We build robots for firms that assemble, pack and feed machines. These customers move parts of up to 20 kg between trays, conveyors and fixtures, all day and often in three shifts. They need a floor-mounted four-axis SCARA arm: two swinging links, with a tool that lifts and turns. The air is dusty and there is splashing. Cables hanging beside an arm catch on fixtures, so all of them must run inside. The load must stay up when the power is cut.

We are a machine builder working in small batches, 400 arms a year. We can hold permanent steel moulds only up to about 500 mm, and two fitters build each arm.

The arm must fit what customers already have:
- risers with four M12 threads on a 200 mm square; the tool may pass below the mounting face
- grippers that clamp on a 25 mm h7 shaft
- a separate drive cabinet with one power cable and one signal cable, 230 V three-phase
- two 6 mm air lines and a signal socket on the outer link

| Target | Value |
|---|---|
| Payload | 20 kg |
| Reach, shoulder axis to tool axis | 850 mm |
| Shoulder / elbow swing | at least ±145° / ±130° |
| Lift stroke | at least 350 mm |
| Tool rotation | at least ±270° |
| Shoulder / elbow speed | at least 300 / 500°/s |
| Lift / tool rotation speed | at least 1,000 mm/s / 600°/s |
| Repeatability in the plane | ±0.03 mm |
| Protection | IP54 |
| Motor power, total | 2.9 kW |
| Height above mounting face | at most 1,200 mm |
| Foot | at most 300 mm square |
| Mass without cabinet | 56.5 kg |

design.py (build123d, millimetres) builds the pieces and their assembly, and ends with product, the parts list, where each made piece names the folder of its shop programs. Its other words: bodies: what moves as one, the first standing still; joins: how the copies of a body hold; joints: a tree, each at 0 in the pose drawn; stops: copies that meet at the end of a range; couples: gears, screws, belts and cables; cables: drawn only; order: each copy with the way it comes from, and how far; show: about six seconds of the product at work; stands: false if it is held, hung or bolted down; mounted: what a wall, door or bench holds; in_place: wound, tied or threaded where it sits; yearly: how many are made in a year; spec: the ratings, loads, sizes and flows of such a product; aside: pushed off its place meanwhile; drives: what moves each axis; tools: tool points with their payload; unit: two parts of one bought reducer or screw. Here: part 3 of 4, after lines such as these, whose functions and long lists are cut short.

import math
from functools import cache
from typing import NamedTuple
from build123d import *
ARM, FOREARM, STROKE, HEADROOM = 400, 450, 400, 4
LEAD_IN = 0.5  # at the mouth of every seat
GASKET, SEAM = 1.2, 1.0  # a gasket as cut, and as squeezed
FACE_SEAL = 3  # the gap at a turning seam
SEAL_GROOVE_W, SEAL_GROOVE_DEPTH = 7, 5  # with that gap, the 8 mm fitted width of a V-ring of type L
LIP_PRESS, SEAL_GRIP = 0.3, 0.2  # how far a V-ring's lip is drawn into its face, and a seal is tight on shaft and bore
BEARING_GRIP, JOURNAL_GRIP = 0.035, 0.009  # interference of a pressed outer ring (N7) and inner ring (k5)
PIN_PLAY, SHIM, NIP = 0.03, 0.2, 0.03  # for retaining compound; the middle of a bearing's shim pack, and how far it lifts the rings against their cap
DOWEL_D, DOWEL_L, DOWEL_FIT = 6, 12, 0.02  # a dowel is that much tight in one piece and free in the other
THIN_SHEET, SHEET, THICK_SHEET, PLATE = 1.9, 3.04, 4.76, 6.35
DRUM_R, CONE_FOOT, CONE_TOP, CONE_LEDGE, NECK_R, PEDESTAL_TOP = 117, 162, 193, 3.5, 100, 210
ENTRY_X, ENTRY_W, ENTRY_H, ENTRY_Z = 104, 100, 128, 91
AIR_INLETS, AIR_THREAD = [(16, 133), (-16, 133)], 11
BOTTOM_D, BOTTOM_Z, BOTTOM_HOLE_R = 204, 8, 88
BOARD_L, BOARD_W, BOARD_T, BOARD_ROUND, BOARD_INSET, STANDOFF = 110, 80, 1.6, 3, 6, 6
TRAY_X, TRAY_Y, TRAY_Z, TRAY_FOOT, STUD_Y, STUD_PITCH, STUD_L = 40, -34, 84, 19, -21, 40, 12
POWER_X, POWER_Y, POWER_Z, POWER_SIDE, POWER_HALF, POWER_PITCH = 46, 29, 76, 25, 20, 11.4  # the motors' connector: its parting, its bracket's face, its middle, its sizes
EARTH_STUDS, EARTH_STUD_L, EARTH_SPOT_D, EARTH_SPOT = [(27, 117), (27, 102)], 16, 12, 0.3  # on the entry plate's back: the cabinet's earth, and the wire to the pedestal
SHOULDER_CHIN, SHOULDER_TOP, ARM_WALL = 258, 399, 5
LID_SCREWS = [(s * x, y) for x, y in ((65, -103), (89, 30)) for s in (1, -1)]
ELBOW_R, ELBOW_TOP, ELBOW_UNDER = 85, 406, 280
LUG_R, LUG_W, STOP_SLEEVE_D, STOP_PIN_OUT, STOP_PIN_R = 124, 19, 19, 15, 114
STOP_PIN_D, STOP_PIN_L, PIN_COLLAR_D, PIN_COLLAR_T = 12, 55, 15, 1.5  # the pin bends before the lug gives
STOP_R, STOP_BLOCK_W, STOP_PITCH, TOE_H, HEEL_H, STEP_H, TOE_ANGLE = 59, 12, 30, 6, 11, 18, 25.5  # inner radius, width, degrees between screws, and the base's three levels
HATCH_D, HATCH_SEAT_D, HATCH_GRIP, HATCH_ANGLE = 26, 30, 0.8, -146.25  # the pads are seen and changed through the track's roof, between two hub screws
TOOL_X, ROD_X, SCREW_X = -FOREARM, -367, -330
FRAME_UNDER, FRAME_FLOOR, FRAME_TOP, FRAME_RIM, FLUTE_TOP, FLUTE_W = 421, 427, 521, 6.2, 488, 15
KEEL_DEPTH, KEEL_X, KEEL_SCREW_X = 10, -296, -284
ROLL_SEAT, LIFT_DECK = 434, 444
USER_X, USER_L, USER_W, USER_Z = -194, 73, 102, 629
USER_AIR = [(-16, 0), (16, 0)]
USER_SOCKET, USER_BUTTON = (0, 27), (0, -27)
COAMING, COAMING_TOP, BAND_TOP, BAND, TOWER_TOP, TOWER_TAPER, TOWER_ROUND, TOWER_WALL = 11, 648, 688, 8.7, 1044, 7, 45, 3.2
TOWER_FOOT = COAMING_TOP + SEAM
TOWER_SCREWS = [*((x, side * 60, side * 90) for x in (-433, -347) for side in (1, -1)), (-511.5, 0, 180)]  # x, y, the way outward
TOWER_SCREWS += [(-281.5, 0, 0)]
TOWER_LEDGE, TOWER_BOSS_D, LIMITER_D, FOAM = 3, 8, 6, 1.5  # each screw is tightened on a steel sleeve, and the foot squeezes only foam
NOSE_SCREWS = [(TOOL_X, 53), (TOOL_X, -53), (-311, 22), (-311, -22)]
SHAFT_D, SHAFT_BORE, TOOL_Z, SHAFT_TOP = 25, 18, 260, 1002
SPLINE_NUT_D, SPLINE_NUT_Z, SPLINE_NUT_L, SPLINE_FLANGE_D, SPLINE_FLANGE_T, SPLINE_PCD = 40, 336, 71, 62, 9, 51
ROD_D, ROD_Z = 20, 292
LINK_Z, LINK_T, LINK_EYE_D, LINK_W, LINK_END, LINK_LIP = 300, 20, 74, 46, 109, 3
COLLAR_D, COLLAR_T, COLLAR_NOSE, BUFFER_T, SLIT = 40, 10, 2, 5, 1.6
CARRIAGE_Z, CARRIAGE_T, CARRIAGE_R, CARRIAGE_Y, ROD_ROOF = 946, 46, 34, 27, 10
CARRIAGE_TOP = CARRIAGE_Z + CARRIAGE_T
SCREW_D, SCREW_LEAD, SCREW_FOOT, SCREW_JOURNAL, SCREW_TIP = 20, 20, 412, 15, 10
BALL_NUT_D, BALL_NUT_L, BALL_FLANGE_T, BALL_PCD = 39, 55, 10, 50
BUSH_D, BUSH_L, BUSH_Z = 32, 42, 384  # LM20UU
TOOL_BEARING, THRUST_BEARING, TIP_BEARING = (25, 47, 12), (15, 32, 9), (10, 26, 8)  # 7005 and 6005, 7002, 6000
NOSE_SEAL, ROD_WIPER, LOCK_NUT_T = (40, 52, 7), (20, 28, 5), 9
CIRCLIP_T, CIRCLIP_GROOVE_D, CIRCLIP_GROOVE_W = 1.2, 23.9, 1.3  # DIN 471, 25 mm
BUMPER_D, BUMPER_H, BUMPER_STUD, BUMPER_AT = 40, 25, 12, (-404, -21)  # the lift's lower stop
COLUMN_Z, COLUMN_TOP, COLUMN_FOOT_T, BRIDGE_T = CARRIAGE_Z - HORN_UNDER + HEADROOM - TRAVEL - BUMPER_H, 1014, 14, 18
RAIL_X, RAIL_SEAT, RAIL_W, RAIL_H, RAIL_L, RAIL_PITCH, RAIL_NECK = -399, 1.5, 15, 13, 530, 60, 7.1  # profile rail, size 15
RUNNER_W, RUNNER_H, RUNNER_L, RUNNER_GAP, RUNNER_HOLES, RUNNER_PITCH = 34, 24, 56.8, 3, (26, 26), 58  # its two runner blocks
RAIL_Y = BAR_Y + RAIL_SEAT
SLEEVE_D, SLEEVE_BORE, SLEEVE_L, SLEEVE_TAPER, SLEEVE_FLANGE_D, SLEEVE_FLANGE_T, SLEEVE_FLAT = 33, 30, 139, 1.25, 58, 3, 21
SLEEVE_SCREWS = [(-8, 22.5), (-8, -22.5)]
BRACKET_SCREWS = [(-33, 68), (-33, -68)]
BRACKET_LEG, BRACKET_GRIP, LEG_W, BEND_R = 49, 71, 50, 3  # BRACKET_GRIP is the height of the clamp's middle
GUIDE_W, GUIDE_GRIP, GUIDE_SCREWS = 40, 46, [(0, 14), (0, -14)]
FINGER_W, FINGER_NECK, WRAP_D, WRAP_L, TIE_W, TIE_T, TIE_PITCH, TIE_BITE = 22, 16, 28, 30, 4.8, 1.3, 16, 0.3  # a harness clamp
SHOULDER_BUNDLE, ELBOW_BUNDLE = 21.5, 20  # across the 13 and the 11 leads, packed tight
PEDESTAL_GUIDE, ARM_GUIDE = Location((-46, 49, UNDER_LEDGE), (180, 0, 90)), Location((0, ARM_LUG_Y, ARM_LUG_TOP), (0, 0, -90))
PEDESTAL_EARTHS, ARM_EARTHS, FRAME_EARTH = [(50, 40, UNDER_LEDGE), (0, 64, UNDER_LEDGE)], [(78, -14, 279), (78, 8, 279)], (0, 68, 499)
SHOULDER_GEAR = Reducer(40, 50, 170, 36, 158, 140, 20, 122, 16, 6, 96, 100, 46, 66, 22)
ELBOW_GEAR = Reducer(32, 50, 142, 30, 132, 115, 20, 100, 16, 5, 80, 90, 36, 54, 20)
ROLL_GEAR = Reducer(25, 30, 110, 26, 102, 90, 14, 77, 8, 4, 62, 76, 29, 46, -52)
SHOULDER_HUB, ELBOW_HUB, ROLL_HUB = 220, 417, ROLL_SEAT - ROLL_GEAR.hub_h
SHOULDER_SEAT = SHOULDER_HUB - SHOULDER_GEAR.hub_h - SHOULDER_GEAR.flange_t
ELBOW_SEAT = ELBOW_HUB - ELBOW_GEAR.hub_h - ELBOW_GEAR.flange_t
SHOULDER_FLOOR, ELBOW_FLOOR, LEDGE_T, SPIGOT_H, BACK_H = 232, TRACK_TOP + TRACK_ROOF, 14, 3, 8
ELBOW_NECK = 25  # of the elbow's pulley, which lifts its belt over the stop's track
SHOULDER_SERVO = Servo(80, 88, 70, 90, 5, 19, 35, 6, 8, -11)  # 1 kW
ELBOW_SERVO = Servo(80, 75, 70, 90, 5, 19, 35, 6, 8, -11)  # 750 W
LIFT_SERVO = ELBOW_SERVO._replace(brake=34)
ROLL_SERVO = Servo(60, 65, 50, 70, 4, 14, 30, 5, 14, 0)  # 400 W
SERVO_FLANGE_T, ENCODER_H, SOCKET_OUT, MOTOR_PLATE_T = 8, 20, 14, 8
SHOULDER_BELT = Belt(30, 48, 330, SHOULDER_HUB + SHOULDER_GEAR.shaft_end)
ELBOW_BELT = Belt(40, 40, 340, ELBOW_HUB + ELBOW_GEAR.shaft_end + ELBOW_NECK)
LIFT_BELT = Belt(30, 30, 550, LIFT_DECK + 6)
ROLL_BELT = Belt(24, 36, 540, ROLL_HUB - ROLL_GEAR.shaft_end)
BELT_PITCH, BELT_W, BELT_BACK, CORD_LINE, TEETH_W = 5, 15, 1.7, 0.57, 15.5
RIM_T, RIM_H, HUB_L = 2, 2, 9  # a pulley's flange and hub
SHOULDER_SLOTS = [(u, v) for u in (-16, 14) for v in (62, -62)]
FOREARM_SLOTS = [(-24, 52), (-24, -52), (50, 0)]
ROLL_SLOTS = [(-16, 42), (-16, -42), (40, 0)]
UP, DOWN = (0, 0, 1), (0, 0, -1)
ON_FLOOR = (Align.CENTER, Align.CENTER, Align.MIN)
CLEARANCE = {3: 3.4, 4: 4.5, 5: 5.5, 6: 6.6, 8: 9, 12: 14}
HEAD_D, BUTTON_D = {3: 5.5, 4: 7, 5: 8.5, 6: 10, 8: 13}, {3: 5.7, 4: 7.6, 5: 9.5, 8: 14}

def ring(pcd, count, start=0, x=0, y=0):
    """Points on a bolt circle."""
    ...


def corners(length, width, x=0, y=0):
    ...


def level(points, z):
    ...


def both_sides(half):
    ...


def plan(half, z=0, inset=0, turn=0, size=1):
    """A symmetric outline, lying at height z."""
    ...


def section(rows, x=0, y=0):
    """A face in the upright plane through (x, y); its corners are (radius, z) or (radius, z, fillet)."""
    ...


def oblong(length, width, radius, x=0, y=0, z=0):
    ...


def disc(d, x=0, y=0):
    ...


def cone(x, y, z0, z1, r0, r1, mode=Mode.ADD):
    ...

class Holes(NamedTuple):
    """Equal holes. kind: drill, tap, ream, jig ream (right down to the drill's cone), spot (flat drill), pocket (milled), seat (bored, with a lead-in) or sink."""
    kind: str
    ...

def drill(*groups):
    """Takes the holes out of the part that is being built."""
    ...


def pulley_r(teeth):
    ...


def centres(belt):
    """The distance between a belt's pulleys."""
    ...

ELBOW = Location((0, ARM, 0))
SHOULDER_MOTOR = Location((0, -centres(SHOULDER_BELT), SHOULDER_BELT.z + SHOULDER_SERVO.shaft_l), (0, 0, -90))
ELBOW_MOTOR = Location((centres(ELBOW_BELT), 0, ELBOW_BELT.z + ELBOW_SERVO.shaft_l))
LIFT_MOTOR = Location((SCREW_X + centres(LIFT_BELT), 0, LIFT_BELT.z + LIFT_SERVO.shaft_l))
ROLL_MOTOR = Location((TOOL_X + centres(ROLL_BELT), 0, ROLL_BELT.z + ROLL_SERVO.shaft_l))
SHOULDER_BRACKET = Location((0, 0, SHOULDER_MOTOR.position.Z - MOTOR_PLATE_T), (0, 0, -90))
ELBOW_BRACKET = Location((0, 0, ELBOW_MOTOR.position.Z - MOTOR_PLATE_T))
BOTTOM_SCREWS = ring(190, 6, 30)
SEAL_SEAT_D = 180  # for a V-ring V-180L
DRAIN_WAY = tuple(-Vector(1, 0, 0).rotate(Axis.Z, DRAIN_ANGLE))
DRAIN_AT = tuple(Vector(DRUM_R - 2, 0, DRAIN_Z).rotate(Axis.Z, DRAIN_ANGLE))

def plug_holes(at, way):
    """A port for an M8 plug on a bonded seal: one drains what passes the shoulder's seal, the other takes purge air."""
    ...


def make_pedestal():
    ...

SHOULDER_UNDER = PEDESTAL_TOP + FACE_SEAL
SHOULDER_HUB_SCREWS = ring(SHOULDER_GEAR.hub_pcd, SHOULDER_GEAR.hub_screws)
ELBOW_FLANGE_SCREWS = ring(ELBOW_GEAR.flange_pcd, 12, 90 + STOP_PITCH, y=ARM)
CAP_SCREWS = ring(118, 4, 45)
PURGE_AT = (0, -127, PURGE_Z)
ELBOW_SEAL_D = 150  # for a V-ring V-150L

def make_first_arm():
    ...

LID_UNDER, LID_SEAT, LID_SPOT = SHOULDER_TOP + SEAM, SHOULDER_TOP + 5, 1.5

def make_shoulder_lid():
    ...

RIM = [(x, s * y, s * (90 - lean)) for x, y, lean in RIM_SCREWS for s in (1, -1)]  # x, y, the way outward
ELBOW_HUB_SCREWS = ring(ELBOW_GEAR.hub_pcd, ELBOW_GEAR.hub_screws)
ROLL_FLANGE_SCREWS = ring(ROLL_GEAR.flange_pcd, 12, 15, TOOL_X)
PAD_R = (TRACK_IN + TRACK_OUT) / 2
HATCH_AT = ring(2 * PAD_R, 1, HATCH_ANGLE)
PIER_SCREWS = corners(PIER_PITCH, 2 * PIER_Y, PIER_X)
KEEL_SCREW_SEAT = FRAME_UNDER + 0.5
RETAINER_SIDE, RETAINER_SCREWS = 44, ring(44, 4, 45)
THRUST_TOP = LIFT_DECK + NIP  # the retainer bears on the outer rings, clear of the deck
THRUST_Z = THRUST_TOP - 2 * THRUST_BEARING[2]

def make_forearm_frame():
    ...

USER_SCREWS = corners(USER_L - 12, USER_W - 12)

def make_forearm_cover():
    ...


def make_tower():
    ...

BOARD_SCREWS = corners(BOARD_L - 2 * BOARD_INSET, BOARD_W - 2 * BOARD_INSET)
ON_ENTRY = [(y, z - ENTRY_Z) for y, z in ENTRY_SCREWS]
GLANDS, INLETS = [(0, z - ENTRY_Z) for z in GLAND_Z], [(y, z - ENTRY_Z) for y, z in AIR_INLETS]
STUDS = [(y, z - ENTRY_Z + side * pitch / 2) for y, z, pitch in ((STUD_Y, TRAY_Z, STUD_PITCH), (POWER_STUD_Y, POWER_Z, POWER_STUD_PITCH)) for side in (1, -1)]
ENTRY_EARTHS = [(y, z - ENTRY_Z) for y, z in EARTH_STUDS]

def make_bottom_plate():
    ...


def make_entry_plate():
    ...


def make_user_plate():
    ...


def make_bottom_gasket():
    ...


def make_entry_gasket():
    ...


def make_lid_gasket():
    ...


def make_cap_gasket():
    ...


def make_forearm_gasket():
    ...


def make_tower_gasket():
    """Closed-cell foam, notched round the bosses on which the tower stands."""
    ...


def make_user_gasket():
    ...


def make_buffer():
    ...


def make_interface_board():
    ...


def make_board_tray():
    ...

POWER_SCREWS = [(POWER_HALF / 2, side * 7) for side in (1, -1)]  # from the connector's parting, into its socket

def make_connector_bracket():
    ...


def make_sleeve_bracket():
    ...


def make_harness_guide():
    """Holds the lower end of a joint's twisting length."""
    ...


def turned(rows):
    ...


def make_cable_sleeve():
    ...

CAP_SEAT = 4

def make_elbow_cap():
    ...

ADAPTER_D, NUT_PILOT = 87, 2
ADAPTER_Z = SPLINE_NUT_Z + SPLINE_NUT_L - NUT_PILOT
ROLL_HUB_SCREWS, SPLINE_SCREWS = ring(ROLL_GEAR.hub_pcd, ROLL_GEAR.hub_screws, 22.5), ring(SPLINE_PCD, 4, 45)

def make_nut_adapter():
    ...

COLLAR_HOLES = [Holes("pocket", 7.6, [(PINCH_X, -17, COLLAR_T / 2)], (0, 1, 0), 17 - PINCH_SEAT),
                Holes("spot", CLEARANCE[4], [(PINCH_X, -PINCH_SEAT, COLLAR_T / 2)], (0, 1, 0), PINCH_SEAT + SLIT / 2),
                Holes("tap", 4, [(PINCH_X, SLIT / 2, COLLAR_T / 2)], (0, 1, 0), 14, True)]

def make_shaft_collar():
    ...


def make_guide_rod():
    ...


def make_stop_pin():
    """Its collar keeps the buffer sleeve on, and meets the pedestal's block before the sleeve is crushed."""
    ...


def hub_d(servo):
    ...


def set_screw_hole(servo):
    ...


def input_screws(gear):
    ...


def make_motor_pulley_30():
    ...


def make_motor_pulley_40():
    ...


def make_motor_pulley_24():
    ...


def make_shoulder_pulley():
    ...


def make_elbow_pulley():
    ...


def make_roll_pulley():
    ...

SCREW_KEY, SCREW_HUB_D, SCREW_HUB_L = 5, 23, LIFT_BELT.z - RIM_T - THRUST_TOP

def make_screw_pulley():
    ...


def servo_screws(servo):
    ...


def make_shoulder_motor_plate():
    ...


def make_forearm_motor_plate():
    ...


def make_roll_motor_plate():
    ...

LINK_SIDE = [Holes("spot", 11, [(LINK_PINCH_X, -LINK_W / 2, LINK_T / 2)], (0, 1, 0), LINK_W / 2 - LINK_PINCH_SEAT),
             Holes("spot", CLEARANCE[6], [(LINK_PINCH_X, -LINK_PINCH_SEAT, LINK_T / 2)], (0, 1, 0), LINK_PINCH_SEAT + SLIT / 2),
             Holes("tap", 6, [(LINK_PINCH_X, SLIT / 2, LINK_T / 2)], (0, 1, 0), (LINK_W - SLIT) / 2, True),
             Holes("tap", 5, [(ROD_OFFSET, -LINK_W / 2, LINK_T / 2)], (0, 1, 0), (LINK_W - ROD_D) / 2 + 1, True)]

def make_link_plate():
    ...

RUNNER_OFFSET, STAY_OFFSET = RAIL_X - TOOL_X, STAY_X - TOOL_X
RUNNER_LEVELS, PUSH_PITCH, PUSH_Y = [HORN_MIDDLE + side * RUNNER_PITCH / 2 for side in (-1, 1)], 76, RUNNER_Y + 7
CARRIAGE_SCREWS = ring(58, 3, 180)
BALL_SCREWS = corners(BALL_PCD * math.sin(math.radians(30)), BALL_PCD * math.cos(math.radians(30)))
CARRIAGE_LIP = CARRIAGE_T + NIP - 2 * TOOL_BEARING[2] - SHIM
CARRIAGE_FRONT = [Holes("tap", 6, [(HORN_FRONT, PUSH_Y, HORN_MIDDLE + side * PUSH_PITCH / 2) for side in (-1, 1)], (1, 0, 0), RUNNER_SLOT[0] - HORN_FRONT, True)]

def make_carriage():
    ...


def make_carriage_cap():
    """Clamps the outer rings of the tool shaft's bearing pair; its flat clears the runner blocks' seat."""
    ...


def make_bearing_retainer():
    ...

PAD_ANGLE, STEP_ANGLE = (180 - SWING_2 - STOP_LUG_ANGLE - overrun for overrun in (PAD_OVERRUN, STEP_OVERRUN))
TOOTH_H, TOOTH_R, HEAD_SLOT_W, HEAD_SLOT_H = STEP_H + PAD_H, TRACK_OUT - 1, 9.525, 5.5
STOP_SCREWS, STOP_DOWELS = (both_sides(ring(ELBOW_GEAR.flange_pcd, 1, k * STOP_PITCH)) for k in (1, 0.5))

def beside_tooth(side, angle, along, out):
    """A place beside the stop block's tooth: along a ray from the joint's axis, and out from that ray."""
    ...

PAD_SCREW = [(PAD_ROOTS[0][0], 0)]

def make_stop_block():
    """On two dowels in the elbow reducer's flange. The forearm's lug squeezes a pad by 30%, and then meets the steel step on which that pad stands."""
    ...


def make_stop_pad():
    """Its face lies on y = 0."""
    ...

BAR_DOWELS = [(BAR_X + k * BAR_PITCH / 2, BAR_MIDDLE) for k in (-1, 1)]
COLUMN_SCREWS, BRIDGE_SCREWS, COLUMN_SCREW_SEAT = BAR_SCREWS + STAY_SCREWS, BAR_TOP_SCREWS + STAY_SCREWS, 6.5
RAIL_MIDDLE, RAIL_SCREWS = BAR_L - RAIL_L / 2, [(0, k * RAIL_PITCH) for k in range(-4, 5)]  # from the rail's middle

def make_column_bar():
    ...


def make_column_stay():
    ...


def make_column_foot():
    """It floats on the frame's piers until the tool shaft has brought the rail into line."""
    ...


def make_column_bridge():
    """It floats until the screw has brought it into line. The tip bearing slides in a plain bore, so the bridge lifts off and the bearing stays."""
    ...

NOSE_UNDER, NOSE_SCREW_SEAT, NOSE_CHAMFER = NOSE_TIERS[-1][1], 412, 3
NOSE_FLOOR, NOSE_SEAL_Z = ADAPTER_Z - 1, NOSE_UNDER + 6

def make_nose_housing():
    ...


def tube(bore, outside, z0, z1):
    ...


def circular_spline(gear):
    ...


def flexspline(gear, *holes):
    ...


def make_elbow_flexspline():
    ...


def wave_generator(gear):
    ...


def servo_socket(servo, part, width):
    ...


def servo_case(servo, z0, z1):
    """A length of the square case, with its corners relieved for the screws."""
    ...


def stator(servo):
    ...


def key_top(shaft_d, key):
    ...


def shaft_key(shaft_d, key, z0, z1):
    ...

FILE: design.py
def rotor(servo):
    r, drum, tail = servo.shaft_d / 2 - 0.005, servo.side / 4, servo.length + servo.brake + 10
    with BuildPart() as shaft:
        turned([(0, -servo.shaft_l), (r - LEAD_IN, -servo.shaft_l), (r, LEAD_IN - servo.shaft_l), (r, 14.05), (drum, 14.05), (drum, servo.length - 12.05), (r, servo.length - 12.05),
                (r, tail - 10), (4, tail - 10), (4, tail - 3), (16, tail - 3), (16, tail), (0, tail)])
        shaft_key(servo.shaft_d, servo.key, 2 - servo.shaft_l, -servo.shaft_l + TEETH_W + RIM_T + HUB_L - 1)
    return shaft.part


def encoder(servo):
    z = servo.length + servo.brake
    with BuildPart() as cap:
        cone(0, 0, z, z + ENCODER_H, servo.side / 2 - 3, servo.side / 2 - 4)
        fillet(cap.edges().sort_by(Axis.Z)[-1], 3)
        servo_socket(servo, "encoder", 10)
        cone(0, 0, z, z + ENCODER_H - 6, 17, 17, Mode.SUBTRACT)
    return cap.part


def make_lift_brake():
    with BuildPart() as brake:
        servo_case(LIFT_SERVO, LIFT_SERVO.length, LIFT_SERVO.length + LIFT_SERVO.brake)
        servo_socket(LIFT_SERVO, "brake", 10)
        cone(0, 0, LIFT_SERVO.length, LIFT_SERVO.length + LIFT_SERVO.brake, LIFT_SERVO.shaft_d / 2 + 0.2, LIFT_SERVO.shaft_d / 2 + 0.2, Mode.SUBTRACT)
    return brake.part


def timing_belt(belt):
    """The belt's back, from the driven pulley along +x; its teeth lie in the grooves"""
    big, small, span = pulley_r(belt.large), pulley_r(belt.small), centres(belt)
    slant = math.asin((big - small) / span)
    with BuildPart() as band:
        with BuildSketch():
            for grow, mode in ((BELT_BACK, Mode.ADD), (0, Mode.SUBTRACT)):
                a, b = [Vector(x + (r + grow) * math.sin(slant), (r + grow) * math.cos(slant)) for x, r in ((0, big), (span, small))]
                with BuildLine():
                    Line(a, b)
                    ThreePointArc(b, (span + small + grow, 0), (b.X, -b.Y))
                    Line((b.X, -b.Y), (a.X, -a.Y))
                    ThreePointArc((a.X, -a.Y), (-big - grow, 0), a)
                make_face(mode=mode)
        extrude(amount=BELT_W, dir=UP)
    return band.part


def ball_rows(d, z0, z1):
    """The four tracks of the ball spline."""
    return [disc(d, x, y).moved(Location((0, 0, z0))) for x, y in ring(SHAFT_D + 0.6, 4, 45)], z1 - z0


LINK_BEARING_Z, CARRIAGE_BEARING_Z = LINK_Z + LINK_LIP, CARRIAGE_Z + CARRIAGE_LIP + SHIM
CIRCLIP_TOPS = (CARRIAGE_BEARING_Z, LINK_BEARING_Z)  # a circlip is the shoulder under each set of bearings


def make_spline_shaft():
    r, top = SHAFT_D / 2 - 0.005, SHAFT_TOP - TOOL_Z
    with BuildPart() as shaft:  # 25 h7 tool end with a flat
        turned([(SHAFT_BORE / 2, 0), (r - LEAD_IN, 0), (r, LEAD_IN), (r, top - LEAD_IN), (r - LEAD_IN, top), (SHAFT_BORE / 2, top)])
        tracks, length = ball_rows(3.2, SPLINE_NUT_Z - TOOL_Z - HEADROOM - 2, top)
        extrude(Sketch(tracks), length, UP, mode=Mode.SUBTRACT)
        extrude(oblong(12, 4, 0, 0, r + 1, 8), 14, mode=Mode.SUBTRACT)
        for z in CIRCLIP_TOPS:
            add(tube(CIRCLIP_GROOVE_D, SHAFT_D + 1, z - TOOL_Z - CIRCLIP_GROOVE_W + 0.1, z - TOOL_Z + 0.1), mode=Mode.SUBTRACT)
    return shaft.part


def make_spline_nut():
    r, flange = SPLINE_NUT_D / 2, SPLINE_FLANGE_D / 2 - 0.01
    with BuildPart() as nut:
        turned([(SHAFT_D / 2 + 0.04, 0), (r - 1, 0), (r, 1), (r, SPLINE_NUT_L - SPLINE_FLANGE_T), (flange, SPLINE_NUT_L - SPLINE_FLANGE_T), (flange, SPLINE_NUT_L), (SHAFT_D / 2 + 0.04, SPLINE_NUT_L)])
        tracks, length = ball_rows(3.1, 4, SPLINE_NUT_L - 4)
        extrude(Sketch(tracks), length, UP)
        drill(Holes("drill", CLEARANCE[5], level(SPLINE_SCREWS, SPLINE_NUT_L), DOWN, SPLINE_FLANGE_T, True))
    return nut.part


TIP_Z = COLUMN_TOP + (BRIDGE_T - TIP_BEARING[2]) / 2


def make_ball_screw():
    r, journal, tip, shoulder = SCREW_D / 2, SCREW_JOURNAL / 2, (SCREW_TIP + JOURNAL_GRIP) / 2, LIFT_BELT.z + TEETH_W + RIM_T
    rows = [(0, SCREW_FOOT), (journal - LEAD_IN, SCREW_FOOT), (journal, SCREW_FOOT + LEAD_IN), (journal, shoulder), (r, shoulder), (r, TIP_Z - 4), (tip + 2, TIP_Z - 4), (tip + 2, TIP_Z),
            (tip, TIP_Z), (tip, TIP_Z + 9), (tip - LEAD_IN, TIP_Z + 9.5), (0, TIP_Z + 9.5)]
    with BuildPart() as screw:
        turned([(x, z - SCREW_FOOT) for x, z in rows])
        shaft_key(SCREW_JOURNAL, SCREW_KEY, LIFT_BELT.z - SCREW_FOOT, shoulder - SCREW_FOOT - 1)
    return screw.part


def make_ball_nut():
    with BuildPart() as nut:
        with BuildSketch():
            Circle(31)
            Rectangle(41, 70, mode=Mode.INTERSECT)
        extrude(amount=BALL_FLANGE_T)
        cone(0, 0, BALL_FLANGE_T - BALL_NUT_L, 0, BALL_NUT_D / 2 - 0.01, BALL_NUT_D / 2 - 0.01)
        Hole(SCREW_D / 2 + 0.04)
        drill(Holes("drill", CLEARANCE[5], level(BALL_SCREWS, BALL_FLANGE_T), DOWN, BALL_FLANGE_T, True))
    return nut.part


def rail_section(play=0):
    """The rail stands on z = 0 and runs along y; its two tracks hold the runner block down."""
    w, top = RAIL_W / 2 + play, RAIL_H + play
    half = [(w, 0), (w, 4), (w - 2, 6), (w - 2, 8), (w, 10), (w, top - 1), (w - 1, top)]
    return section([*half, *((-x, z) for x, z in reversed(half))])


def make_lift_rail():
    with BuildPart() as rail:
        extrude(rail_section(), RAIL_L / 2, both=True)
        drill(Holes("spot", 7.5, level(RAIL_SCREWS, RAIL_H), DOWN, RAIL_H - RAIL_NECK), Holes("drill", CLEARANCE[4], level(RAIL_SCREWS, RAIL_NECK), DOWN, RAIL_NECK, True))
    return rail.part


RUNNER_TAPS = Holes("tap", 4, level(corners(*RUNNER_HOLES), RUNNER_H), DOWN, 7)


def make_runner_block():
    with BuildPart() as block:
        extrude(oblong(RUNNER_W, RUNNER_L, 0, z=RUNNER_GAP), RUNNER_H - RUNNER_GAP)
        extrude(rail_section(0.02), RUNNER_L, both=True, mode=Mode.SUBTRACT)
        drill(RUNNER_TAPS)
    return block.part


def make_bumper():
    with BuildPart() as bumper:
        turned([(0, -BUMPER_STUD), (4, -BUMPER_STUD), (4, 0), (BUMPER_D / 2, 0), (BUMPER_D / 2, BUMPER_H, 4), (0, BUMPER_H)])
    return bumper.part


def make_circlip():
    with BuildPart() as clip:
        with BuildSketch():
            Circle(CIRCLIP_GROOVE_D / 2 + 3)
            with Locations((CIRCLIP_GROOVE_D / 2, 0)):
                RectangleRounded(8, 10, 1.5)
                Rectangle(10, 1.6, mode=Mode.SUBTRACT)
            Circle(CIRCLIP_GROOVE_D / 2, mode=Mode.SUBTRACT)
            with Locations(*both_sides([(CIRCLIP_GROOVE_D / 2 + 1.8, 2.8)])):
                Circle(1, mode=Mode.SUBTRACT)
        extrude(amount=CIRCLIP_T)
    return clip.part


def inner_ring(bearing):
    bore, outside, width = bearing
    return tube(bore, bore + 0.38 * (outside - bore), 0, width)


def outer_ring(bearing):
    bore, outside, width = bearing
    return tube(bore + 0.38 * (outside - bore) + 0.2, outside, 0, width)


def lock_nut(thread, outside, nose, height):
    """A slotted bearing nut; its nose, on z = 0, bears on the inner ring."""
    with BuildPart() as nut:
        turned([(thread / 2, 0), (nose / 2, 0), (outside / 2, 1.5), (outside / 2, height), (thread / 2, height)])
        with PolarLocations(outside / 2, 4):
            Box(3, 4, height, align=ON_FLOOR, mode=Mode.SUBTRACT)
    return nut.part


def lip_seal(seal):
    bore, outside, width = (seal[0] - SEAL_GRIP) / 2, (seal[1] + SEAL_GRIP) / 2, seal[2]
    with BuildPart() as lip:
        turned([(bore, 0), (outside, 0), (outside, width), (outside - 1.3, width), (outside - 1.3, 1.5), (bore + 1.3, 1.5), (bore + 1.3, width - 1), (bore, width - 1)])
    return lip.part

def face_seal(seat_d):
    """A V-ring of type L as fitted: its body, moulded a tenth smaller, is stretched into the groove, and its thin lip is bent against the link above."""
    r, floor, top = (seat_d - SEAL_GRIP) / 2, -SEAL_GROOVE_DEPTH, FACE_SEAL + LIP_PRESS
    with BuildPart() as seal:
        turned([(r, floor), (r + 6.5, floor), (r + 6.5, floor + 3.4), (r + 1.4, floor + 3.4), (r + 1.4, floor + 4.4), (r + 7, top - 0.8), (r + 6.6, top), (r, 0)])
    return seal.part


def hexagon(flats, z0, z1):
    with BuildSketch(Plane.XY.offset(z0)) as nut:
        RegularPolygon(flats / 2, 6, major_radius=False)
    extrude(nut.sketch, z1 - z0)


def make_cable_gland():
    with BuildPart() as gland:  # M25 x 1.5
        turned([(0, -8), (12.5, -8), (12.5, 0), (14, 0), (14, 13), (15, 13), (15, 33, 6), (10, 39.5), (0, 39.5)])
        hexagon(30, 0, 7)
        hexagon(30, 15, 29)
        cone(0, 0, -8, 34, 8.5, 8.5, Mode.SUBTRACT)
    return gland.part


FITTING_L = 12


def make_air_fitting():
    r = AIR_THREAD / 2
    with BuildPart() as fitting:  # push-in bulkhead union for 6 mm tube
        turned([(0, -FITTING_L), (r - 0.7, -FITTING_L), (r - 0.7, -7), (r, -7), (r, 9), (r + 1, 9), (r + 1, 11), (0, 11)])
        hexagon(14, 0, 5)
        Hole(3.05)
    return fitting.part


def panel_part(face):
    """An M12 panel socket or button: a bezel, and a body below the plate."""
    with BuildPart() as piece:
        turned([(0, -FITTING_L), (5.3, -FITTING_L), (5.3, -7), (6, -7), (6, 0), (7.5, 0), (7.5, 1.5), (4.5, 1.5), (4.5, face), (0, face)])
    return piece.part


def cap_screw(size, length):
    r, head = size / 2, HEAD_D[size] / 2
    with BuildPart() as screw:
        turned([(0, -length), (r * 0.8, -length), (r, 0.5 - length), (r, 0), (head, 0), (head, size * 0.9), (head * 0.9, size), (0, size)])
        key_socket(size, size * 0.8, size * 0.55)
    return screw.part


def key_socket(top, flats, depth):
    with BuildSketch(Plane.XY.offset(top)) as socket:
        RegularPolygon(flats / 2, 6, major_radius=False)
    extrude(socket.sketch, -depth, mode=Mode.SUBTRACT)


def button_screw(size, length):
    with BuildPart() as screw:
        turned([(0, -length), (size / 2, -length), (size / 2, 0), (BUTTON_D[size] / 2, 0), (BUTTON_D[size] / 2, 0.35), (size * 0.4, size * 0.55), (0, size * 0.55)])
        key_socket(size * 0.55, size * 0.6, size * 0.35)
    return screw.part


def sunk_screw(size, length):
    with BuildPart() as screw:
        turned([(0, -length), (size / 2, -length), (size / 2, -size * 0.62), (size * 1.12, 0), (0, 0)])
        key_socket(0, size * 0.62, size * 0.4)
    return screw.part


def set_screw(size, length):
    with BuildPart() as screw:
        turned([(0, -length), (size * 0.38, -length), (size / 2, 0.5 - length), (size / 2, 0), (0, 0)])
        key_socket(0, size / 2, size * 0.45)
    return screw.part


def make_dowel():
    r = DOWEL_D / 2
    with BuildPart() as pin:
        turned([(0, 0), (r - 0.6, 0), (r, 0.6), (r, DOWEL_L - 0.6), (r - 0.6, DOWEL_L), (0, DOWEL_L)])
    return pin.part


SHAFT_PLUG_L, SHAFT_PLUG_GRIP = 5, 0.08


def make_shaft_plug():
    r = (SHAFT_BORE + SHAFT_PLUG_GRIP) / 2
    with BuildPart() as cup:
        turned([(0, -SHAFT_PLUG_L), (r, -SHAFT_PLUG_L, 2), (r, 0), (r - 1, 0), (r - 1, 1 - SHAFT_PLUG_L, 1), (0, 1 - SHAFT_PLUG_L)])
    return cup.part


def make_hatch_plug():
    r, rim = (HATCH_D + HATCH_GRIP) / 2, HATCH_SEAT_D / 2 - 0.5
    with BuildPart() as cup:
        turned([(0, -7), (r, -7, 1), (r, 0), (rim, 0), (rim, 1.5), (r - 3, 1.5), (r - 3, -4), (0, -4)])
    return cup.part


POWER_TAPS = Holes("tap", 3, level(POWER_SCREWS, 0), UP, 6)


def make_power_socket():
    """Lies on z = 0 and opens toward -x; each quarter has a motor's three phases and its earth."""
    with BuildPart() as socket:
        extrude(oblong(POWER_HALF, POWER_SIDE, 1, POWER_HALF / 2), POWER_SIDE)
        extrude(oblong(POWER_HALF / 2, POWER_SIDE - 4, 0, z=2), POWER_SIDE - 4, mode=Mode.SUBTRACT)
        drill(POWER_TAPS)
    return socket.part


def make_power_plug():
    with BuildPart() as plug:
        extrude(oblong(POWER_HALF, POWER_SIDE - 1, 1, -POWER_HALF / 2, 0, 0.5), POWER_SIDE - 1)
        extrude(oblong(POWER_HALF / 2 - 1, POWER_SIDE - 4.1, 0, z=2.05), POWER_SIDE - 4.1)
    return plug.part


def hex_nut(size, flats, height):
    with BuildPart() as nut:
        hexagon(flats, 0, height)
        Hole(size / 2)
    return nut.part


def harness_wrap(bundle):
    return tube(bundle, WRAP_D, -WRAP_L / 2, WRAP_L / 2)


def make_cable_tie():
    """Drawn tight round a wrap on the z axis and the neck of the finger that lies against it at -x."""
    r, back, neck = WRAP_D / 2 - TIE_BITE, -WRAP_D / 2 - SHEET, FINGER_NECK / 2
    slant = math.atan2(neck, back) - math.acos(r / math.hypot(back, neck)) - math.pi / 2
    inside = [(back, neck, 0), (-r * math.tan(slant / 2), r, r), (r, r, r)]
    with BuildPart() as tie:
        with BuildSketch():
            add(plan(inside, inset=-TIE_T))
            with Locations((r + 2, 0)):
                Rectangle(6, 7)
            add(plan(inside), mode=Mode.SUBTRACT)
        extrude(amount=TIE_W / 2, both=True)
    return tie.part


TERMINAL_T, TERMINAL_L, BARREL_D, BARREL_L = 0.8, 14, 2.3, 5  # DIN 46234 5-2.5
BARREL_Z = BARREL_D / 2 + TERMINAL_T


def make_earth_terminal():
    with BuildPart() as terminal:
        with BuildSketch():
            Circle(5)
            Rectangle(TERMINAL_L - BARREL_L + 1, 3, align=(Align.MIN, Align.CENTER))
            Circle(2.65, mode=Mode.SUBTRACT)
        extrude(amount=TERMINAL_T)
        with BuildSketch(Plane.YZ.offset(TERMINAL_L)):
            with Locations((0, BARREL_Z)):
                Circle(BARREL_Z + 0.05)
                Circle(BARREL_D / 2, mode=Mode.SUBTRACT)
        extrude(amount=-BARREL_L)
    return terminal.part


# ---------------------------------------------------------------- places
FLIP = Rot(180, 0, 0)
SQUEEZE = (GASKET - SEAM) / 2
TOOL, ROD, SCREW = (ELBOW * Pos(x, 0, 0) for x in (TOOL_X, ROD_X, SCREW_X))
BOTTOM = Pos(0, 0, BOTTOM_Z - SEAM - THIN_SHEET)
TRAY = Plane((TRAY_X, TRAY_Y, TRAY_Z), x_dir=(-1, 0, 0), z_dir=(0, 1, 0)).location
BOARD = TRAY * Pos(0, 0, STANDOFF)
ENTRY = Plane((ENTRY_X + SEAM, 0, ENTRY_Z), x_dir=(0, 1, 0), z_dir=(1, 0, 0)).location
USER = ELBOW * Pos(USER_X, 0, USER_Z + SEAM)
CAP = ELBOW * Pos(0, 0, ELBOW_UNDER - SEAM)
POWER = Plane((POWER_X, POWER_Y, POWER_Z), x_dir=(-1, 0, 0), z_dir=(0, -1, 0)).location
GUIDES = [PEDESTAL_GUIDE, ARM_GUIDE]
SHOULDER_UNIT, ELBOW_UNIT, ROLL_UNIT = Pos(0, 0, SHOULDER_HUB), ELBOW * Pos(0, 0, ELBOW_HUB), TOOL * Pos(0, 0, ROLL_HUB) * FLIP
BRACKETS = [SHOULDER_BRACKET, ELBOW * ELBOW_BRACKET]
# For each axis: the servo, its belt, the place of its plate's top, and the turn that brings its sockets to the side
MOTORS = {"Shoulder": (SHOULDER_SERVO, SHOULDER_BELT, SHOULDER_MOTOR, 90), "Elbow": (ELBOW_SERVO, ELBOW_BELT, ELBOW * ELBOW_MOTOR, 90),
          "Lift": (LIFT_SERVO, LIFT_BELT, ELBOW * LIFT_MOTOR, 90), "Roll": (ROLL_SERVO, ROLL_BELT, ELBOW * ROLL_MOTOR, -90)}
MOTOR = {axis: place * Rot(0, 0, turn) for axis, (_, _, place, turn) in MOTORS.items()}
MOTOR_PLATE = {axis: place * Pos(0, 0, -MOTOR_PLATE_T) for axis, (_, _, place, _) in MOTORS.items()}
MOTOR_PULLEY = {axis: MOTOR[axis] * Pos(0, 0, TEETH_W - servo.shaft_l) * FLIP for axis, (servo, *_) in MOTORS.items()}
BELT = {axis: place * Pos(-centres(belt), 0, (TEETH_W - BELT_W) / 2 - servo.shaft_l) for axis, (servo, belt, place, _) in MOTORS.items()}
PULLEY = {"Shoulder": Pos(0, 0, SHOULDER_BELT.z), "Elbow": ELBOW * Pos(0, 0, ELBOW_BELT.z), "Lift": SCREW * Pos(0, 0, LIFT_BELT.z), "Roll": TOOL * Pos(0, 0, ROLL_BELT.z)}
LINK, CARRIAGE_AT, ADAPTER = TOOL * Pos(0, 0, LINK_Z), TOOL * Pos(0, 0, CARRIAGE_Z), TOOL * Pos(0, 0, ADAPTER_Z)
COLUMN, BRIDGE_AT = ELBOW * Pos(0, 0, COLUMN_Z), ELBOW * Pos(0, 0, COLUMN_TOP)
RAIL, *RUNNERS = (ELBOW * Pos(RAIL_X, RAIL_Y, z) * Rot(90, 0, 0) for z in (COLUMN_Z + RAIL_MIDDLE, *(CARRIAGE_Z + middle for middle in RUNNER_LEVELS)))
STOP_PIN = Pos(0, -STOP_PIN_R, SHOULDER_UNDER - STOP_PIN_OUT)
COLLAR_H = COLLAR_T + COLLAR_NOSE
COLLARS = [TOOL * Pos(0, 0, LINK_BEARING_Z + TOOL_BEARING[2] + COLLAR_H) * Rot(0, 0, 90) * FLIP, TOOL * Pos(0, 0, LINK_BEARING_Z - CIRCLIP_T - COLLAR_H) * Rot(0, 0, 90)]
STOP_BLOCK_Z = ELBOW_SEAT + ELBOW_GEAR.flange_t
STOP_BLOCK = ELBOW * Pos(0, 0, STOP_BLOCK_Z) * Rot(0, 0, 90)
EARTHS = [Pos(*PEDESTAL_EARTHS[0]) * Rot(180, 0, -90), Pos(*PEDESTAL_EARTHS[1]) * FLIP, Pos(*ARM_EARTHS[0]) * Rot(0, 0, 180), Pos(*ARM_EARTHS[1]) * Rot(0, 0, 180), ELBOW * Pos(*FRAME_EARTH) * Rot(0, 0, 180)]
ON_STUDS = [ENTRY * Pos(u, v, EARTH_SPOT) * Rot(0, 180, 0) for u, v in ENTRY_EARTHS]
TERMINALS = EARTHS + ON_STUDS
# The four harness clamps, z along the bundle: in the pedestal, over the shoulder, under the elbow and over it
ON_GUIDE, ON_BRACKET = Plane((GUIDE_GRIP, 0, SHEET + WRAP_D / 2), x_dir=UP, z_dir=(1, 0, 0)).location, Pos(-BRACKET_LEG - SHEET - WRAP_D / 2, 0, BRACKET_GRIP) * Rot(0, 0, 180)
CLAMPS = [place for guide, holder in zip(GUIDES, BRACKETS) for place in (guide * ON_GUIDE, holder * ON_BRACKET)]


class Screws(NamedTuple):
    standard: str
    size: int
    length: int
    places: list


def screws(size, length, place, points, z, way=DOWN, standard="ISO4762"):
    """Screws on points of a piece's plan, their heads seated at z and their shanks pointing along way."""
    return Screws(standard, size, length, [place * Plane((p[0], p[1], z), z_dir=-Vector(way)).location for p in points])


def screws_in(size, length, places, hole, inward=0, standard="ISO4762"):
    """A screw for each place, seated that far inside the mouth of a hole."""
    return Screws(standard, size, length, [p * Plane(Vector(hole.at[0]) + Vector(hole.way) * inward, z_dir=-Vector(hole.way)).location for p in places])


HERE, PLUG_SEAL_T, LOCK_WASHER_T, WASHER_T = Location(), 1, 0.6, 1
SCREWS = {
    "Bottom screw": screws(4, 10, BOTTOM, BOTTOM_SCREWS, 0, UP, "ISO7380"),
    "Board screw": screws(3, 6, BOARD, BOARD_SCREWS, BOARD_T),
    "Entry screw": screws(4, 16, ENTRY, ON_ENTRY, PLATE, DOWN, "ISO7380"),
    "Socket screw": screws(3, 6, POWER, POWER_SCREWS, -THIN_SHEET, UP),
    "Drain plug": screws_in(8, 10, [HERE], plug_holes(DRAIN_AT, DRAIN_WAY)[1], -PLUG_SEAL_T, "ISO7380"),
    "Purge plug": screws_in(8, 10, [HERE], plug_holes(PURGE_AT, (0, 1, 0))[1], -PLUG_SEAL_T, "ISO7380"),
    "Shoulder flange screw": screws(6, 45, HERE, ring(SHOULDER_GEAR.flange_pcd, 12), SHOULDER_SEAT + SHOULDER_GEAR.flange_t),
    "Shoulder hub screw": screws(6, 25, HERE, SHOULDER_HUB_SCREWS, SHOULDER_FLOOR),
    "Elbow flange screw": screws(5, 40, HERE, ELBOW_FLANGE_SCREWS[1:10] + ELBOW_FLANGE_SCREWS[11:], STOP_BLOCK_Z),
    "Stop block screw": screws(5, 45, STOP_BLOCK, STOP_SCREWS, TOE_H),
    "Pad screw": screws(5, 10, STOP_BLOCK, PAD_SCREW, TOOTH_H, DOWN, "ISO7380"),
    "Keel screw": screws(4, 6, ELBOW, [(KEEL_SCREW_X, 0)], KEEL_SCREW_SEAT, UP, "ISO7380"),
    "Elbow hub screw": screws(5, 45, ELBOW, ELBOW_HUB_SCREWS, ELBOW_FLOOR),
    "Roll flange screw": screws(4, 35, ELBOW, ROLL_FLANGE_SCREWS, ROLL_SEAT + ROLL_GEAR.flange_t),
    "Roll hub screw": screws(4, 20, ADAPTER, ROLL_HUB_SCREWS, 4.5, UP),
    "Spline nut screw": screws(5, 16, ADAPTER, SPLINE_SCREWS, NUT_PILOT - SPLINE_FLANGE_T, UP),
    **{f"{axis} pulley screw": screws(4, 20 + neck, PULLEY[axis], input_screws(gear), TEETH_W - 4.5)
       for axis, gear, neck in (("Shoulder", SHOULDER_GEAR, 0), ("Elbow", ELBOW_GEAR, ELBOW_NECK), ("Roll", ROLL_GEAR, 0))},
    **{f"{axis} motor screw": screws(servo.screw, 16, MOTOR[axis], servo_screws(servo), SERVO_FLANGE_T) for axis, (servo, *_) in MOTORS.items()},
    **{f"{axis} plate screw": screws(5, 16, MOTOR_PLATE[axis], slots, MOTOR_PLATE_T + WASHER_T) for axis, slots in zip(MOTORS, (SHOULDER_SLOTS, FOREARM_SLOTS, FOREARM_SLOTS, ROLL_SLOTS))},
    **{f"{axis} set screw": screws_in(servo.screw, 6, [MOTOR_PULLEY[axis]], set_screw_hole(servo), hub_d(servo) / 2 - key_top(servo.shaft_d, servo.key) - 6, "ISO4026") for axis, (servo, *_) in MOTORS.items()},
    **{f"{axis} bracket screw": screws(5, 12, place, BRACKET_SCREWS, SHEET) for axis, place in zip(MOTORS, BRACKETS)},
    **{f"{axis} sleeve screw": screws(3, 6, place, SLEEVE_SCREWS, SHEET + SLEEVE_FLANGE_T) for axis, place in zip(MOTORS, BRACKETS)},
    "Earth screw": Screws("ISO4762", 5, 8, [place * Pos(0, 0, LOCK_WASHER_T + TERMINAL_T) for place in EARTHS]),
    "Guide screw": Screws("ISO4762", 4, 10, [place for guide in GUIDES for place in screws(4, 10, guide, GUIDE_SCREWS, SHEET).places]),
    "Cap screw": screws(4, 12, CAP, CAP_SCREWS, -CAP_SEAT, UP),
    "Lid screw": screws(4, 12, HERE, LID_SCREWS, LID_SEAT),
    "Retainer screw": screws(4, 10, SCREW, RETAINER_SCREWS, THRUST_TOP + SHEET, DOWN, "ISO10642"),
    "Pier screw": screws(6, 25, COLUMN, PIER_SCREWS, 0),
    "Column screw": screws(6, 20, COLUMN, COLUMN_SCREWS, COLUMN_SCREW_SEAT - COLUMN_FOOT_T, UP),
    "Bridge screw": screws(6, 30, BRIDGE_AT, BRIDGE_SCREWS, BRIDGE_T),
    "Rail screw": screws(4, 16, RAIL, RAIL_SCREWS, RAIL_NECK),
    "Runner screw": Screws("ISO4762", 4, 45, [place for runner in RUNNERS for place in screws(4, 45, runner, RUNNER_TAPS.at, RAIL_Y + CARRIAGE_R).places]),
    "Push screw": Screws("ISO4026", 6, 8, [CARRIAGE_AT * Plane((RUNNER_OFFSET - RUNNER_W / 2 - 8, y, z), z_dir=(-1, 0, 0)).location for _, y, z in CARRIAGE_FRONT[0].at]),
    "Ball nut screw": screws(5, 20, SCREW, BALL_SCREWS, CARRIAGE_Z - BALL_FLANGE_T, UP),
    "Carriage screw": screws(4, 10, TOOL, CARRIAGE_SCREWS, CARRIAGE_TOP + NIP + SHEET),
    "Rod screw": screws(8, 25, ROD, [(0, 0)], CARRIAGE_TOP),
    "Collar screw": screws_in(4, 12, COLLARS, COLLAR_HOLES[1]),
    "Pinch bolt": screws_in(6, 30, [LINK], LINK_SIDE[1]),
    "Rod set screw": screws_in(5, 10, [LINK], LINK_SIDE[3], (LINK_W - ROD_D) / 2 - 10, "ISO4026"),
    "Nose screw": screws(4, 16, ELBOW, NOSE_SCREWS, NOSE_SCREW_SEAT, UP),
    "Cover screw": screws(5, 45, ELBOW, RIM, FLUTE_TOP, UP),
    "User plate screw": screws(3, 12, USER, USER_SCREWS, THICK_SHEET, DOWN, "ISO7380"),
    "Tower screw": screws(4, 12, ELBOW, TOWER_SCREWS, TOWER_FOOT + TOWER_LEDGE),
}


class Washer(NamedTuple):
    what: str
    bore: float
    d: float
    t: float


# Toothed washers bond each lid and cover to the earthed casting that it is screwed to; they come captive on their screws
TOOTHED = {size: Washer("toothed lock washer DIN 6798 A", *sizes) for size, sizes in {3: (3.2, 6, 0.4), 4: (4.3, 8, 0.5), 5: (5.3, 10, LOCK_WASHER_T)}.items()}
WASHERS = {f"{name} screw": TOOTHED[SCREWS[f"{name} screw"].size] for name in ("Bottom", "Cap", "Lid", "Cover", "User plate")}
WASHERS |= {"Tower screw": Washer("washer ISO 7092", 4.3, 8, 0.5), "Pad screw": Washer("large washer ISO 7093", 5.3, 15, 1.2), "Rod screw": Washer("washer ISO 7089", 8.4, 16, 1.6)}
SCREWS |= {name: SCREWS[name]._replace(places=[place * Pos(0, 0, washer.t) for place in SCREWS[name].places]) for name, washer in WASHERS.items()}


@cache
def screw(standard, size, length):
    return {"ISO4762": cap_screw, "ISO7380": button_screw, "ISO10642": sunk_screw, "ISO4026": set_screw}[standard](size, length)


def copies(piece, places):
    return [piece.moved(place) for place in places]


def fitted(name):
    return copies(screw(*SCREWS[name][:3]), SCREWS[name].places)


def under(name):
    washer = WASHERS[name]
    return copies(tube(washer.bore, washer.d, -washer.t, 0), SCREWS[name].places)


def on(place, points, z=0):
    return [place * Pos(x, y, z) for x, y in points]


if __name__ == "__main__":
    carriage_bearings = [TOOL * Pos(0, 0, z) for z in (CARRIAGE_BEARING_Z, CARRIAGE_BEARING_Z + TOOL_BEARING[2])]
    thrust_bearings = [SCREW * Pos(0, 0, z) for z in (THRUST_Z, THRUST_Z + THRUST_BEARING[2])]
    assembly = Compound(children=[
        HERE * make_pedestal(),  # Pedestal-1
        BOTTOM * make_bottom_plate(),  # Bottom plate-1
        BOTTOM * Pos(0, 0, THIN_SHEET - SQUEEZE) * make_bottom_gasket(),  # Bottom gasket-1
        *copies(tube(5.3, 10, 0, LOCK_WASHER_T), TERMINALS),  # Earth washer
        *copies(make_earth_terminal(), [p * Pos(0, 0, LOCK_WASHER_T) for p in TERMINALS]),  # Earth terminal
        *copies(tube(0, 5, 0, EARTH_STUD_L), [p * FLIP for p in on(ENTRY, ENTRY_EARTHS, PLATE)]),  # Earth stud
        *copies(hex_nut(5, 8, 4.7), [p * Pos(0, 0, LOCK_WASHER_T + TERMINAL_T) for p in ON_STUDS]),  # Earth nut
        TRAY * make_board_tray(),  # Board tray-1
        *copies(tube(0, 4, 0, STUD_L), [p * FLIP for p in on(ENTRY, STUDS, PLATE)]),  # Tray stud
        *copies(hex_nut(4, 7, 3.2), [p * FLIP for p in on(ENTRY, STUDS, -THIN_SHEET)]),  # Tray nut
        *copies(tube(3, 4.2, 0, STANDOFF), on(TRAY, BOARD_SCREWS)),  # Standoff
        BOARD * make_interface_board(),  # Interface board-1
        POWER * Pos(0, 0, -THIN_SHEET) * make_connector_bracket(),  # Connector bracket-1
        POWER * make_power_socket(),  # Power socket-1
        POWER * make_power_plug(),  # Power plug-1
        ENTRY * make_entry_plate(),  # Entry plate-1
        ENTRY * Pos(0, 0, -SEAM - SQUEEZE) * make_entry_gasket(),  # Entry gasket-1
        *copies(make_cable_gland(), on(ENTRY, GLANDS, PLATE)),  # Cable gland
        *copies(make_air_fitting(), [*(p * FLIP for p in on(ENTRY, INLETS)), *on(USER, USER_AIR, THICK_SHEET)]),  # Air fitting
        *copies(tube(8.7, 16, -PLUG_SEAL_T, 0), SCREWS["Drain plug"].places + SCREWS["Purge plug"].places),  # Plug seal
        SHOULDER_UNIT * flexspline(SHOULDER_GEAR),  # Shoulder flexspline-1
        SHOULDER_UNIT * circular_spline(SHOULDER_GEAR),  # Shoulder circular spline-1
        SHOULDER_UNIT * wave_generator(SHOULDER_GEAR),  # Shoulder wave generator-1
        Pos(0, 0, PEDESTAL_TOP) * face_seal(SEAL_SEAT_D),  # Shoulder seal-1
        HERE * make_first_arm(),  # First arm-1
        STOP_PIN * make_stop_pin(),  # Stop pin-1
        STOP_PIN * tube(STOP_PIN_D, STOP_SLEEVE_D, PIN_COLLAR_T, STOP_PIN_OUT),  # Stop sleeve-1
        HERE * make_shoulder_lid(),  # Shoulder lid-1
        Pos(0, 0, SHOULDER_TOP - SQUEEZE) * make_lid_gasket(),  # Lid gasket-1
        CAP * make_elbow_cap(),  # Elbow cap-1
        CAP * Pos(0, 0, -SQUEEZE) * make_cap_gasket(),  # Cap gasket-1
        *copies(make_harness_guide(), GUIDES),  # Harness guide
        *copies(make_sleeve_bracket(), BRACKETS),  # Sleeve bracket
        *copies(make_cable_sleeve(), [p * Pos(0, 0, SHEET) for p in BRACKETS]),  # Cable sleeve
        *copies(harness_wrap(SHOULDER_BUNDLE), CLAMPS[:2]),  # Shoulder harness wrap
        *copies(harness_wrap(ELBOW_BUNDLE), CLAMPS[2:]),  # Elbow harness wrap
        *copies(make_cable_tie(), [p * Pos(0, 0, side * TIE_PITCH / 2) for p in CLAMPS for side in (1, -1)]),  # Cable tie
        ELBOW_UNIT * make_elbow_flexspline(),  # Elbow flexspline-1
        ELBOW_UNIT * circular_spline(ELBOW_GEAR),  # Elbow circular spline-1
        ELBOW_UNIT * wave_generator(ELBOW_GEAR),  # Elbow wave generator-1
        ELBOW * Pos(0, 0, ELBOW_TOP) * face_seal(ELBOW_SEAL_D),  # Elbow seal-1
        STOP_BLOCK * make_stop_block(),  # Stop block-1
        *copies(make_stop_pad(), [STOP_BLOCK * beside_tooth(side, PAD_ANGLE, PAD_R, 0) * Pos(0, 0, STEP_H) * Rot(0, 0, 90 - 90 * side) for side in (1, -1)]),  # Stop pad
        *copies(make_dowel(), [*on(STOP_BLOCK, STOP_DOWELS, -DOWEL_L / 2), *on(COLUMN, BAR_DOWELS, -DOWEL_L / 2)]),  # Dowel
        ELBOW * make_forearm_frame(),  # Forearm frame-1
        ELBOW * Pos(*HATCH_AT[0], ELBOW_FLOOR) * make_hatch_plug(),  # Hatch plug-1
        ELBOW * Pos(0, 0, FRAME_TOP - SQUEEZE) * make_forearm_gasket(),  # Forearm gasket-1
        ELBOW * make_forearm_cover(),  # Forearm cover-1
        ELBOW * Pos(0, 0, COAMING_TOP - (FOAM - SEAM) / 2) * make_tower_gasket(),  # Tower gasket-1
        ELBOW * make_tower(),  # Tower-1
        *copies(tube(4.3, LIMITER_D, 0, SEAM + TOWER_LEDGE), on(ELBOW, [p[:2] for p in TOWER_SCREWS], COAMING_TOP)),  # Tower sleeve
        USER * make_user_plate(),  # User plate-1
        USER * Pos(0, 0, -SEAM - SQUEEZE) * make_user_gasket(),  # User gasket-1
        USER * Pos(*USER_SOCKET, THICK_SHEET) * panel_part(-5),  # User socket-1
        USER * Pos(*USER_BUTTON, THICK_SHEET) * panel_part(2),  # Brake release button-1
        MOTOR["Shoulder"] * stator(SHOULDER_SERVO),  # Shoulder stator-1
        MOTOR["Shoulder"] * rotor(SHOULDER_SERVO),  # Shoulder rotor-1
        MOTOR["Shoulder"] * encoder(SHOULDER_SERVO),  # Shoulder encoder-1
        MOTOR["Elbow"] * stator(ELBOW_SERVO),  # Elbow stator-1

        MOTOR["Elbow"] * rotor(ELBOW_SERVO),  # Elbow rotor-1
        MOTOR["Elbow"] * encoder(ELBOW_SERVO),  # Elbow encoder-1
        MOTOR["Lift"] * stator(LIFT_SERVO),  # Lift stator-1
        MOTOR["Lift"] * rotor(LIFT_SERVO),  # Lift rotor-1
        MOTOR["Lift"] * make_lift_brake(),  # Lift brake-1
        MOTOR["Lift"] * encoder(LIFT_SERVO),  # Lift encoder-1
        MOTOR["Roll"] * stator(ROLL_SERVO),  # Roll stator-1
        MOTOR["Roll"] * rotor(ROLL_SERVO),  # Roll rotor-1
        MOTOR["Roll"] * encoder(ROLL_SERVO),  # Roll encoder-1
        MOTOR_PLATE["Shoulder"] * make_shoulder_motor_plate(),  # Shoulder motor plate-1
        *copies(make_forearm_motor_plate(), [MOTOR_PLATE["Elbow"], MOTOR_PLATE["Lift"]]),  # Forearm motor plate
        MOTOR_PLATE["Roll"] * make_roll_motor_plate(),  # Roll motor plate-1
        *copies(tube(5.3, 10, 0, WASHER_T), [p * Pos(0, 0, -WASHER_T) for axis in MOTORS for p in SCREWS[f"{axis} plate screw"].places]),  # Plate washer
        *copies(make_motor_pulley_30(), [MOTOR_PULLEY["Shoulder"], MOTOR_PULLEY["Lift"]]),  # Motor pulley 30
        MOTOR_PULLEY["Elbow"] * make_motor_pulley_40(),  # Motor pulley 40-1
        MOTOR_PULLEY["Roll"] * make_motor_pulley_24(),  # Motor pulley 24-1
        PULLEY["Shoulder"] * make_shoulder_pulley(),  # Shoulder pulley-1
        PULLEY["Elbow"] * make_elbow_pulley(),  # Elbow pulley-1
        PULLEY["Lift"] * make_screw_pulley(),  # Screw pulley-1
        PULLEY["Roll"] * make_roll_pulley(),  # Roll pulley-1
        BELT["Shoulder"] * timing_belt(SHOULDER_BELT),  # Shoulder belt-1
        BELT["Elbow"] * timing_belt(ELBOW_BELT),  # Elbow belt-1
        BELT["Lift"] * timing_belt(LIFT_BELT),  # Lift belt-1
        BELT["Roll"] * timing_belt(ROLL_BELT),  # Roll belt-1
        ROLL_UNIT * Rot(0, 0, 15) * flexspline(ROLL_GEAR),  # Roll flexspline-1
        ROLL_UNIT * circular_spline(ROLL_GEAR),  # Roll circular spline-1
        ROLL_UNIT * wave_generator(ROLL_GEAR),  # Roll wave generator-1
        ADAPTER * make_nut_adapter(),  # Nut adapter-1
        TOOL * Pos(0, 0, SPLINE_NUT_Z) * make_spline_nut(),  # Spline nut-1
        TOOL * Pos(0, 0, TOOL_Z) * make_spline_shaft(),  # Spline shaft-1
        TOOL * Pos(0, 0, SHAFT_TOP) * make_shaft_plug(),  # Shaft plug-1
        *copies(make_shaft_collar(), COLLARS),  # Shaft collar
        *copies(make_circlip(), [TOOL * Pos(0, 0, z - CIRCLIP_T) for z in CIRCLIP_TOPS]),  # Circlip
        TOOL * Pos(0, 0, SPLINE_NUT_Z - HEADROOM - BUFFER_T) * make_buffer(),  # Buffer-1
        TOOL * Pos(0, 0, LINK_BEARING_Z) * inner_ring(TOOL_BEARING),  # Tool bearing inner ring-1
        TOOL * Pos(0, 0, LINK_BEARING_Z) * outer_ring(TOOL_BEARING),  # Tool bearing outer ring-1
        *copies(inner_ring(TOOL_BEARING), carriage_bearings),  # Carriage bearing inner ring
        *copies(outer_ring(TOOL_BEARING), carriage_bearings),  # Carriage bearing outer ring
        TOOL * Pos(0, 0, CARRIAGE_BEARING_Z - SHIM) * tube(37, TOOL_BEARING[1], 0, SHIM),  # Carriage shim-1
        TOOL * Pos(0, 0, CARRIAGE_TOP + NIP) * lock_nut(SHAFT_D, 38, 32, LOCK_NUT_T),  # Shaft lock nut-1
        LINK * make_link_plate(),  # Link plate-1
        ROD * Pos(0, 0, ROD_Z) * make_guide_rod(),  # Guide rod-1
        CARRIAGE_AT * make_carriage(),  # Carriage-1
        TOOL * Pos(0, 0, CARRIAGE_TOP + NIP) * make_carriage_cap(),  # Carriage cap-1
        SCREW * Pos(0, 0, SCREW_FOOT) * make_ball_screw(),  # Ball screw-1
        SCREW * Pos(0, 0, CARRIAGE_Z) * FLIP * make_ball_nut(),  # Ball nut-1
        *copies(inner_ring(THRUST_BEARING), thrust_bearings),  # Thrust bearing inner ring
        *copies(outer_ring(THRUST_BEARING), thrust_bearings),  # Thrust bearing outer ring
        SCREW * Pos(0, 0, THRUST_Z - SHIM) * tube(22, THRUST_BEARING[1], 0, SHIM),  # Thrust shim-1
        SCREW * Pos(0, 0, THRUST_Z) * FLIP * lock_nut(SCREW_JOURNAL, 25, 21, LOCK_NUT_T),  # Screw lock nut-1
        SCREW * Pos(0, 0, THRUST_TOP) * make_bearing_retainer(),  # Bearing retainer-1
        COLUMN * Pos(0, 0, -COLUMN_FOOT_T) * make_column_foot(),  # Column foot-1
        COLUMN * make_column_bar(),  # Column bar-1
        COLUMN * make_column_stay(),  # Column stay-1
        BRIDGE_AT * make_column_bridge(),  # Column bridge-1
        RAIL * make_lift_rail(),  # Lift rail-1
        *copies(make_runner_block(), RUNNERS),  # Runner block
        COLUMN * Pos(*BUMPER_AT) * make_bumper(),  # Bumper-1
        SCREW * Pos(0, 0, TIP_Z) * inner_ring(TIP_BEARING),  # Tip bearing inner ring-1
        SCREW * Pos(0, 0, TIP_Z) * outer_ring(TIP_BEARING),  # Tip bearing outer ring-1
        ELBOW * make_nose_housing(),  # Nose housing-1
        ROD * Pos(0, 0, BUSH_Z) * tube(ROD_D + 0.03, BUSH_D, 0, BUSH_L),  # Linear bush-1
        ROD * Pos(0, 0, BUSH_Z - ROD_WIPER[2]) * lip_seal(ROD_WIPER),  # Rod wiper-1
        TOOL * Pos(0, 0, NOSE_SEAL_Z) * lip_seal(NOSE_SEAL),  # Nose seal-1
        *fitted("Bottom screw"),  # Bottom screw
        *fitted("Board screw"),  # Board screw
        *fitted("Entry screw"),  # Entry screw
        *fitted("Socket screw"),  # Socket screw
        *fitted("Drain plug"),  # Drain plug
        *fitted("Purge plug"),  # Purge plug
        *fitted("Shoulder flange screw"),  # Shoulder flange screw
        *fitted("Shoulder hub screw"),  # Shoulder hub screw
        *fitted("Elbow flange screw"),  # Elbow flange screw
        *fitted("Stop block screw"),  # Stop block screw
        *fitted("Pad screw"),  # Pad screw
        *fitted("Keel screw"),  # Keel screw
        *fitted("Elbow hub screw"),  # Elbow hub screw
        *fitted("Roll flange screw"),  # Roll flange screw
        *fitted("Roll hub screw"),  # Roll hub screw
        *fitted("Spline nut screw"),  # Spline nut screw
        *fitted("Shoulder pulley screw"),  # Shoulder pulley screw
        *fitted("Elbow pulley screw"),  # Elbow pulley screw
        *fitted("Roll pulley screw"),  # Roll pulley screw
        *fitted("Shoulder motor screw"),  # Shoulder motor screw
        *fitted("Elbow motor screw"),  # Elbow motor screw
        *fitted("Lift motor screw"),  # Lift motor screw
        *fitted("Roll motor screw"),  # Roll motor screw
        *fitted("Shoulder plate screw"),  # Shoulder plate screw
        *fitted("Elbow plate screw"),  # Elbow plate screw
        *fitted("Lift plate screw"),  # Lift plate screw
        *fitted("Roll plate screw"),  # Roll plate screw
        *fitted("Shoulder set screw"),  # Shoulder set screw
        *fitted("Elbow set screw"),  # Elbow set screw
        *fitted("Lift set screw"),  # Lift set screw
        *fitted("Roll set screw"),  # Roll set screw
        *fitted("Shoulder bracket screw"),  # Shoulder bracket screw
        *fitted("Elbow bracket screw"),  # Elbow bracket screw
        *fitted("Shoulder sleeve screw"),  # Shoulder sleeve screw
        *fitted("Elbow sleeve screw"),  # Elbow sleeve screw
        *fitted("Earth screw"),  # Earth screw
        *fitted("Guide screw"),  # Guide screw
        *fitted("Cap screw"),  # Cap screw
        *fitted("Lid screw"),  # Lid screw
        *fitted("Retainer screw"),  # Retainer screw
        *fitted("Pier screw"),  # Pier screw
        *fitted("Rail screw"),  # Rail screw
        *fitted("Runner screw"),  # Runner screw
        *fitted("Push screw"),  # Push screw
        *fitted("Column screw"),  # Column screw
        *fitted("Bridge screw"),  # Bridge screw
        *fitted("Ball nut screw"),  # Ball nut screw
        *fitted("Carriage screw"),  # Carriage screw
        *fitted("Rod screw"),  # Rod screw
        *fitted("Collar screw"),  # Collar screw
        *fitted("Pinch bolt"),  # Pinch bolt
        *fitted("Rod set screw"),  # Rod set screw
        *fitted("Nose screw"),  # Nose screw
        *fitted("Cover screw"),  # Cover screw
        *fitted("User plate screw"),  # User plate screw
        *fitted("Tower screw"),  # Tower screw
        *under("Bottom screw"),  # Bottom washer
        *under("Cap screw"),  # Cap washer
        *under("Lid screw"),  # Lid washer
        *under("Cover screw"),  # Cover washer
